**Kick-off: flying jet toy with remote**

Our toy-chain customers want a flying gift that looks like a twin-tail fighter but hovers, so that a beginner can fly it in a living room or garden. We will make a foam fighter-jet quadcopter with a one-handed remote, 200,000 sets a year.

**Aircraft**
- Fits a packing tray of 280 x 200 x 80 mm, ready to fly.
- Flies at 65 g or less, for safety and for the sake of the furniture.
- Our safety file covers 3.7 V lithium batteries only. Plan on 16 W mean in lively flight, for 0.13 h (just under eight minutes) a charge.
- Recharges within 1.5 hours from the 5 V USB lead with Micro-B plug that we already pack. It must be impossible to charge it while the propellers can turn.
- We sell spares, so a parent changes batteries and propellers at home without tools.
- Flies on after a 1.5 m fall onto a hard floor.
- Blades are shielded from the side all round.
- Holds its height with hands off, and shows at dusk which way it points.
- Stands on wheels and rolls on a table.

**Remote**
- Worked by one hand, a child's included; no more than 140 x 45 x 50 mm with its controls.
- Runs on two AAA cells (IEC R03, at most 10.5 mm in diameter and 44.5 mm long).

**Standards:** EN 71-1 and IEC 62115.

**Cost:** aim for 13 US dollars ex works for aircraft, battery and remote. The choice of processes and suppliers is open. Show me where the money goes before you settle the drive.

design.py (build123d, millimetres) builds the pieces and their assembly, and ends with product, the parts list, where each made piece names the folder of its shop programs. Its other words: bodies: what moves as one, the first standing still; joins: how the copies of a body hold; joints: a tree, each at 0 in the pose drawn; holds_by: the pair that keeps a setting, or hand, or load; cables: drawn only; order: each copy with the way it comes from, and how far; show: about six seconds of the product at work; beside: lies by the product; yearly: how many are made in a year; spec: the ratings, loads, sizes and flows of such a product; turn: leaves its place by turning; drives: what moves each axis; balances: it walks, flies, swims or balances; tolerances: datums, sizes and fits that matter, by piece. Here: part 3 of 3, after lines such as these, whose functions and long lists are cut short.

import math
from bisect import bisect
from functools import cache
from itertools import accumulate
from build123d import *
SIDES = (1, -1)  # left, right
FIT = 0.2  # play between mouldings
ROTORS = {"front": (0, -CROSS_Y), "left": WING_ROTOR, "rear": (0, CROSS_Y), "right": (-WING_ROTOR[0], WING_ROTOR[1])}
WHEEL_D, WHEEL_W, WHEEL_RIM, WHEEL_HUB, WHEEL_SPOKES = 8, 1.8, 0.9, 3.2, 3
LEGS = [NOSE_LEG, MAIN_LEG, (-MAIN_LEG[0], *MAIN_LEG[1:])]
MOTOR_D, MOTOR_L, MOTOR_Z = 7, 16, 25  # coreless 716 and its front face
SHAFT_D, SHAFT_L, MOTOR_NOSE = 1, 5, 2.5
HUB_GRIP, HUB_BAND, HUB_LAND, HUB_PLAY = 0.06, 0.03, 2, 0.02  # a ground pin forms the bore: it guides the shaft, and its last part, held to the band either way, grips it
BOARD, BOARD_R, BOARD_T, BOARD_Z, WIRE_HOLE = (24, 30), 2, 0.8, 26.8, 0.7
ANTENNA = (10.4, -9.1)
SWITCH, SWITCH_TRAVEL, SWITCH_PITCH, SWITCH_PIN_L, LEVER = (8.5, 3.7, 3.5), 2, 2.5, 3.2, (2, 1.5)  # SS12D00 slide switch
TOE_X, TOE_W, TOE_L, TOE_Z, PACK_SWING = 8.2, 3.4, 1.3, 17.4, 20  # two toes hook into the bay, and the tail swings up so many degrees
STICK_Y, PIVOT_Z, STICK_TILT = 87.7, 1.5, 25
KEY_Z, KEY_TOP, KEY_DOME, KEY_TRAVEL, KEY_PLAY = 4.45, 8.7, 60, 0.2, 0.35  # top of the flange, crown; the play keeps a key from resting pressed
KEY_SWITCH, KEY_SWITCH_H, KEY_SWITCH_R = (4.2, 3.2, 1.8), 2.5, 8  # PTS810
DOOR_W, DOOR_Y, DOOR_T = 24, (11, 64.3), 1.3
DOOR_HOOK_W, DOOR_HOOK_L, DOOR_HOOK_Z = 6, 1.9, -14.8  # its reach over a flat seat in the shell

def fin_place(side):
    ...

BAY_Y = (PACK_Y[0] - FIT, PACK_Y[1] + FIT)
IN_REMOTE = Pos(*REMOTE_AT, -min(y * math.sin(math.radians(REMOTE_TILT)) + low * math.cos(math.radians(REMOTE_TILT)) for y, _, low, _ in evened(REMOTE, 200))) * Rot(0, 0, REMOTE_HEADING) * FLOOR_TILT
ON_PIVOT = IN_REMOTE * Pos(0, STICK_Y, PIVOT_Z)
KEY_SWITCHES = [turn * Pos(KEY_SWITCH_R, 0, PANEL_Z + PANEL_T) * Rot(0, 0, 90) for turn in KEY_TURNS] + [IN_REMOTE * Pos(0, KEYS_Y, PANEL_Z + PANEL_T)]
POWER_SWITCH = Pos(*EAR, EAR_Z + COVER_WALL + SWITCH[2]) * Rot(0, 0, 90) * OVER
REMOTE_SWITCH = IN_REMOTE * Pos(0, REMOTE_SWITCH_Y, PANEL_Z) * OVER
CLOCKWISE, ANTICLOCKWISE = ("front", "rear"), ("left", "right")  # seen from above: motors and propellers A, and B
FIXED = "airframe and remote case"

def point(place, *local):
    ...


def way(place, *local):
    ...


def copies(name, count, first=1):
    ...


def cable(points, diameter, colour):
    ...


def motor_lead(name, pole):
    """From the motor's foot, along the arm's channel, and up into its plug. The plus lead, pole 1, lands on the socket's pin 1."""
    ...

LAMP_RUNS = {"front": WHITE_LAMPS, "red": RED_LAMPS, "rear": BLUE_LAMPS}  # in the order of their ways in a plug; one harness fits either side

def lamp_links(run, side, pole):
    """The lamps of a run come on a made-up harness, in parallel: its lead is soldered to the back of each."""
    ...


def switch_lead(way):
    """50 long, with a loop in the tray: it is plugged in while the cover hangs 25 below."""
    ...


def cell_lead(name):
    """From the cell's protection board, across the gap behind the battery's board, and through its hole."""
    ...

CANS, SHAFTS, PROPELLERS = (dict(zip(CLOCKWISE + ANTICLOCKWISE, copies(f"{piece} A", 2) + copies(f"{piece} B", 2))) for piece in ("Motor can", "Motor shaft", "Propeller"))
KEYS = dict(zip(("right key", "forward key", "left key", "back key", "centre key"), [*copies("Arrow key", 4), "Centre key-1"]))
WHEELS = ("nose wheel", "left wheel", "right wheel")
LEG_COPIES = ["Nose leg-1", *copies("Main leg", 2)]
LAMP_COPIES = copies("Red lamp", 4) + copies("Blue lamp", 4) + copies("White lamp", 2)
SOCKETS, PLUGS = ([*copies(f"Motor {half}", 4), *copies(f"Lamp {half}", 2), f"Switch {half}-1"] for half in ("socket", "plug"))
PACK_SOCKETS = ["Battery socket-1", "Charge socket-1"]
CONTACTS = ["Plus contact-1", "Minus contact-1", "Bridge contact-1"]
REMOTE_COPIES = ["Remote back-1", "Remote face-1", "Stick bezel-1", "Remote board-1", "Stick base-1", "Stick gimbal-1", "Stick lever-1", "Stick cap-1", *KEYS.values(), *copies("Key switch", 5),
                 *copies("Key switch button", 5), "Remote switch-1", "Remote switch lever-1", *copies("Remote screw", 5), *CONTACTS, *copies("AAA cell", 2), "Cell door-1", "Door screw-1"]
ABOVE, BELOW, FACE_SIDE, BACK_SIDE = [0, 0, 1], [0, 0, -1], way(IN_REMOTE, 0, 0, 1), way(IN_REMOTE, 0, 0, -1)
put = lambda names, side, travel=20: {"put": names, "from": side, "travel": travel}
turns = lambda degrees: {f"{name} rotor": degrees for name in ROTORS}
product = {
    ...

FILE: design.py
    "joins": [
        *[[copy, "Airframe-1", "glue"] for copy in copies("Fin", 2) + LEG_COPIES + LAMP_COPIES],  # polyolefin hot melt
        *[[can, "Frame-1", how] for can in CANS.values() for how in ("press", "snap")],
        *[[PROPELLERS[name], SHAFTS[name], "press"] for name in ROTORS],
        *[[f"Axle-{k}", copy, "press"] for k, copy in enumerate(LEG_COPIES, 1)],
        *[[copy, "Flight board-1", "solder"] for copy in [*SOCKETS, "Battery header-1"]],
        *[[male, female, "press"] for male, female in zip(PLUGS, SOCKETS)],  # friction locks, which pull apart by hand
        ["Barometer pad-1", "Frame-1", "press"], ["Power switch-1", "Belly cover-1", "glue"],
        *[[copy, "Battery board-1", "solder"] for copy in PACK_SOCKETS], ["Battery lid-1", "Battery case-1", "glue"],
        ["Flight cell-1", "Battery case-1", "glue"],  # double-sided tape on one flat face
        ["Battery case-1", "Belly cover-1", "snap"],  # with the latch drawn back, the tail swings down and the blades slide out of their slots
        ["Stick bezel-1", "Remote face-1", "glue"], ["Stick cap-1", "Stick lever-1", "press"],
        *[[copy, "Remote board-1", "solder"] for copy in ["Stick base-1", "Remote switch-1", *copies("Key switch", 5), *CONTACTS[:2]]],
        ["Bridge contact-1", "Remote back-1", "glue"],
        *[[copy, f"Key switch button-{k}", "rests"] for k, copy in enumerate(KEYS.values(), 1)],
    ],
    "joints": [
        *[{"name": f"{name} rotor", "type": "hinge", "on": FIXED, "moves": f"{name} rotor", "at": [x, y, MOTOR_Z], "axis": BELOW if name in CLOCKWISE else ABOVE} for name, (x, y) in ROTORS.items()],
        *[{"name": name, "type": "hinge", "on": FIXED, "moves": name, "at": [x, y, WHEEL_D / 2], "axis": [1, 0, 0]} for name, (x, y, _) in zip(WHEELS, LEGS)],
        *[{"name": name, "type": "slide", "on": FIXED, "moves": name, "at": point(place, 0, 0, SWITCH[2]), "axis": way(place, 1, 0, 0), "range": [0, SWITCH_TRAVEL], "holds_by": [f"{piece} lever-1", f"{piece}-1"]}
          for name, piece, place in (("power lever", "Power switch", POWER_SWITCH), ("remote lever", "Remote switch", REMOTE_SWITCH))],
        *[{"name": name, "type": "hinge", "on": on, "moves": moves, "at": point(ON_PIVOT), "axis": way(ON_PIVOT, *axis), "range": [-STICK_TILT, STICK_TILT], "holds_by": pair}
          for name, on, moves, axis, pair in (("stick ahead", FIXED, "gimbal", (-1, 0, 0), ["Stick gimbal-1", "Stick base-1"]), ("stick aside", "gimbal", "stick", (0, 1, 0), ["Stick lever-1", "Stick gimbal-1"]))],
        *[{"name": name, "type": "slide", "on": FIXED, "moves": name, "at": point(place, 0, 0, KEY_SWITCH_H), "axis": BACK_SIDE, "range": [0, KEY_TRAVEL], "holds_by": [f"Key switch button-{k}", f"Key switch-{k}"]}
          for k, (name, place) in enumerate(zip(KEYS, KEY_SWITCHES), 1)],
    ],
    # With its propeller a motor hovers at 27,000 rpm and 0.6 mN m; at full throttle it gives 35,000 rpm, 1 mN m and about 21 g of thrust for 1.4 A. The peak torque, at 1.8 A, serves for speeding up.
    "drives": [{"joint": f"{name} rotor", "by": [CANS[name], SHAFTS[name]], "rated": 0.0007, "peak": 0.0014, "speed": 35000 * 6} for name in ROTORS],
    "tolerances": {f"Propeller {hand}": {"features": [{"at": [0, 0, MOTOR_Z + SHAFT_L - HUB_LAND / 2], "d": SHAFT_D - HUB_GRIP, "size": [-HUB_BAND, HUB_BAND]}]} for hand in "AB"},
    "balances": True,  # it flies
    "beside": REMOTE_COPIES,  # the whole remote, which stays on the ground
    # Supply. Cell, 3.7 V, 10 A at the most, cut off by its protection board: by two leads to the battery's board, and by two 10 A blades to the flight board. A third lead brings its thermistor to the charger.
    # Charging, 5 V, 0.65 A, only off the aircraft, whose bay covers the socket: through the keyed USB Micro-B socket and the charger on the battery's board, with its lamp. The bought USB lead is left out
    # Cell rail, 3.5 A in hover and 7.4 A with all motors at their peak, through a 5 milliohm shunt: four motors, each on a low-side MOSFET with a flyback diode, by two leads and a 2.5 A plug; the lamps, 90 mA, through six resistors and a fifth MOSFET by two plugs.
    # A blocked motor would draw 5.9 A: the controller reads the shunt, and stops all motors within 0.1 s of a current that their duties do not explain.
    # Logic rail, 2.8 V, 30 mA, from a regulator behind the power switch (two leads and a plug): controller, radio with its wire antenna, gyro and accelerometer, barometer, shunt amplifier. The switch carries only this; when it is off, resistors hold the gates low.
    # Remote, 3 V, 25 mA, from two AAA cells by contacts soldered in its board and a slide switch: controller, radio, tilt sensor, stick, keys, beeper and lamp.
    "cables": [
        *[cable(motor_lead(name, pole), 0.8, colour) for name in ROTORS for pole, colour in zip(SIDES, ("red", "blue") if name in CLOCKWISE else ("white", "black"))],
        *[cable(link, 0.4, "red" if pole > 0 else "black") for run in LAMP_RUNS for side in SIDES for pole in SIDES for link in lamp_links(run, side, pole)],
        cable(switch_lead(0), 0.4, "red"), cable(switch_lead(1), 0.4, "red"),
        cable(cell_lead("plus"), 1.3, "red"), cable(cell_lead("minus"), 1.3, "black"), cable(cell_lead("thermistor"), 0.6, "white"),
        cable([(*ANTENNA, BOARD_Z + BOARD_T), (10.6, -8.1, 29.8), (11, -5, 30.4), (11, 6, 30.4), (8.6, 8.6, 30.4), (5.6, 10, 30.4), (5, 14, 30.4)], 0.5, "white"),
    ],

    "order": [
        put(["Frame-1"], ABOVE),
        *[put([CANS[name], SHAFTS[name]], BELOW, 25) for name in ROTORS],
        {"group": "foam", "steps": [
            put(["Airframe-1"], ABOVE), put(LAMP_COPIES, BELOW, 12), put(["Left duct ring-1", "Right duct ring-1"], BELOW), put(copies("Wing screw", 8), ABOVE, 10)]},
        put(["@foam"], ABOVE, 40), put(["Spine strip-1"], ABOVE, 10), put(copies("Strip screw", 2), ABOVE, 12),
        {"group": "board", "steps": [
            put(["Flight board-1"], ABOVE), put([*SOCKETS, "Battery header-1"], BELOW, 8), put(copies("Board damper", 4), BELOW, 6)]},  # a damper is pulled through its hole
        put(["Barometer pad-1"], BELOW), put(["@board"], BELOW, 25), put(PLUGS, BELOW, 15),
        {"group": "cover", "steps": [put(["Belly cover-1"], ABOVE), put(["Power switch-1", "Power switch lever-1"], ABOVE, 15)]},
        put(["@cover"], BELOW, 25), put(copies("Cover screw", 4), BELOW, 30),
        *[step for k, copy in enumerate(LEG_COPIES, 1) for step in (
            {"group": f"leg {k}", "steps": [put([copy], ABOVE), put([f"Wheel-{k}"], BELOW, 10), put([f"Axle-{k}"], [1, 0, 0], 8)]}, put([f"@leg {k}"], BELOW, 10))],
        *[put([f"Fin-{k}"], way(fin_place(side), 0, 0, 1), 12) for k, side in enumerate(SIDES, 1)],
        put(list(PROPELLERS.values()), ABOVE, 25),
        {"group": "battery", "steps": [
            put(["Battery case-1"], ABOVE), {"group": "charger", "steps": [put(["Battery board-1"], ABOVE), put(PACK_SOCKETS, [0, -1, 0], 6)]},
            put(["@charger", "Flight cell-1"], BELOW, 15), put(["Battery lid-1"], BELOW, 6)]},  # board and cell go in together, their leads soldered
        {"put": ["@battery"], "turn": {"at": [0, BAY_Y[0], TOE_Z - FIT], "axis": [1, 0, 0], "angle": -PACK_SWING}, "path": [[0, TOE_L, 0], [0, 0, -20]]},
        put(["Remote back-1"], FACE_SIDE),
        {"group": "controls", "steps": [
            put(["Remote board-1"], FACE_SIDE), put(["Remote switch-1", "Remote switch lever-1"], BACK_SIDE, 6),
            *[put([f"Key switch-{k}", f"Key switch button-{k}"], FACE_SIDE, 6) for k in range(1, 6)],
            put(["Stick base-1", "Stick gimbal-1", "Stick lever-1"], FACE_SIDE, 6), put(["Stick cap-1"], FACE_SIDE, 16)]},
        put(["@controls"], FACE_SIDE, 25), put(CONTACTS, BACK_SIDE, 22),
        {"group": "face", "steps": [put(["Remote face-1"], FACE_SIDE), put(["Stick bezel-1"], FACE_SIDE, 6), put(list(KEYS.values()), BACK_SIDE, 14)]},
        put(["@face"], FACE_SIDE, 30), put(copies("Remote screw", 5), BACK_SIDE, 30), put(copies("AAA cell", 2), BACK_SIDE),
        {"put": ["Cell door-1"], "turn": {"at": point(IN_REMOTE, 0, DOOR_Y[0], DOOR_HOOK_Z - 2), "axis": way(IN_REMOTE, 1, 0, 0), "angle": -15}, "path": [way(IN_REMOTE, 0, 1.4, -0.5), way(IN_REMOTE, 0, 0, -12)]},
        put(["Door screw-1"], BACK_SIDE, 12),  # its thread forms its way through the door, which then rides on its neck
    ],
    "show": [
        {"light": True, "seconds": 0.5},
        {"move": {"centre key": KEY_TRAVEL}, "seconds": 0.3},
        {"move": {"centre key": 0, **turns(720)}, "seconds": 1.2},
        {"move": {"stick ahead": STICK_TILT, **turns(2160), **dict.fromkeys(WHEELS, 360)}, "seconds": 1.4, "steady": True},
        {"move": {"stick ahead": 0, "stick aside": STICK_TILT, "left rotor": 3960, "right rotor": 3240, "front rotor": 3600, "rear rotor": 3600}, "seconds": 1.4, "steady": True},
        {"move": {"stick aside": 0, **turns(5040)}, "seconds": 1.4, "steady": True},
    ],
    "spec": {"grams": 55, "volts": 3.7, "watts": 16, "run_hours": 0.13},
}
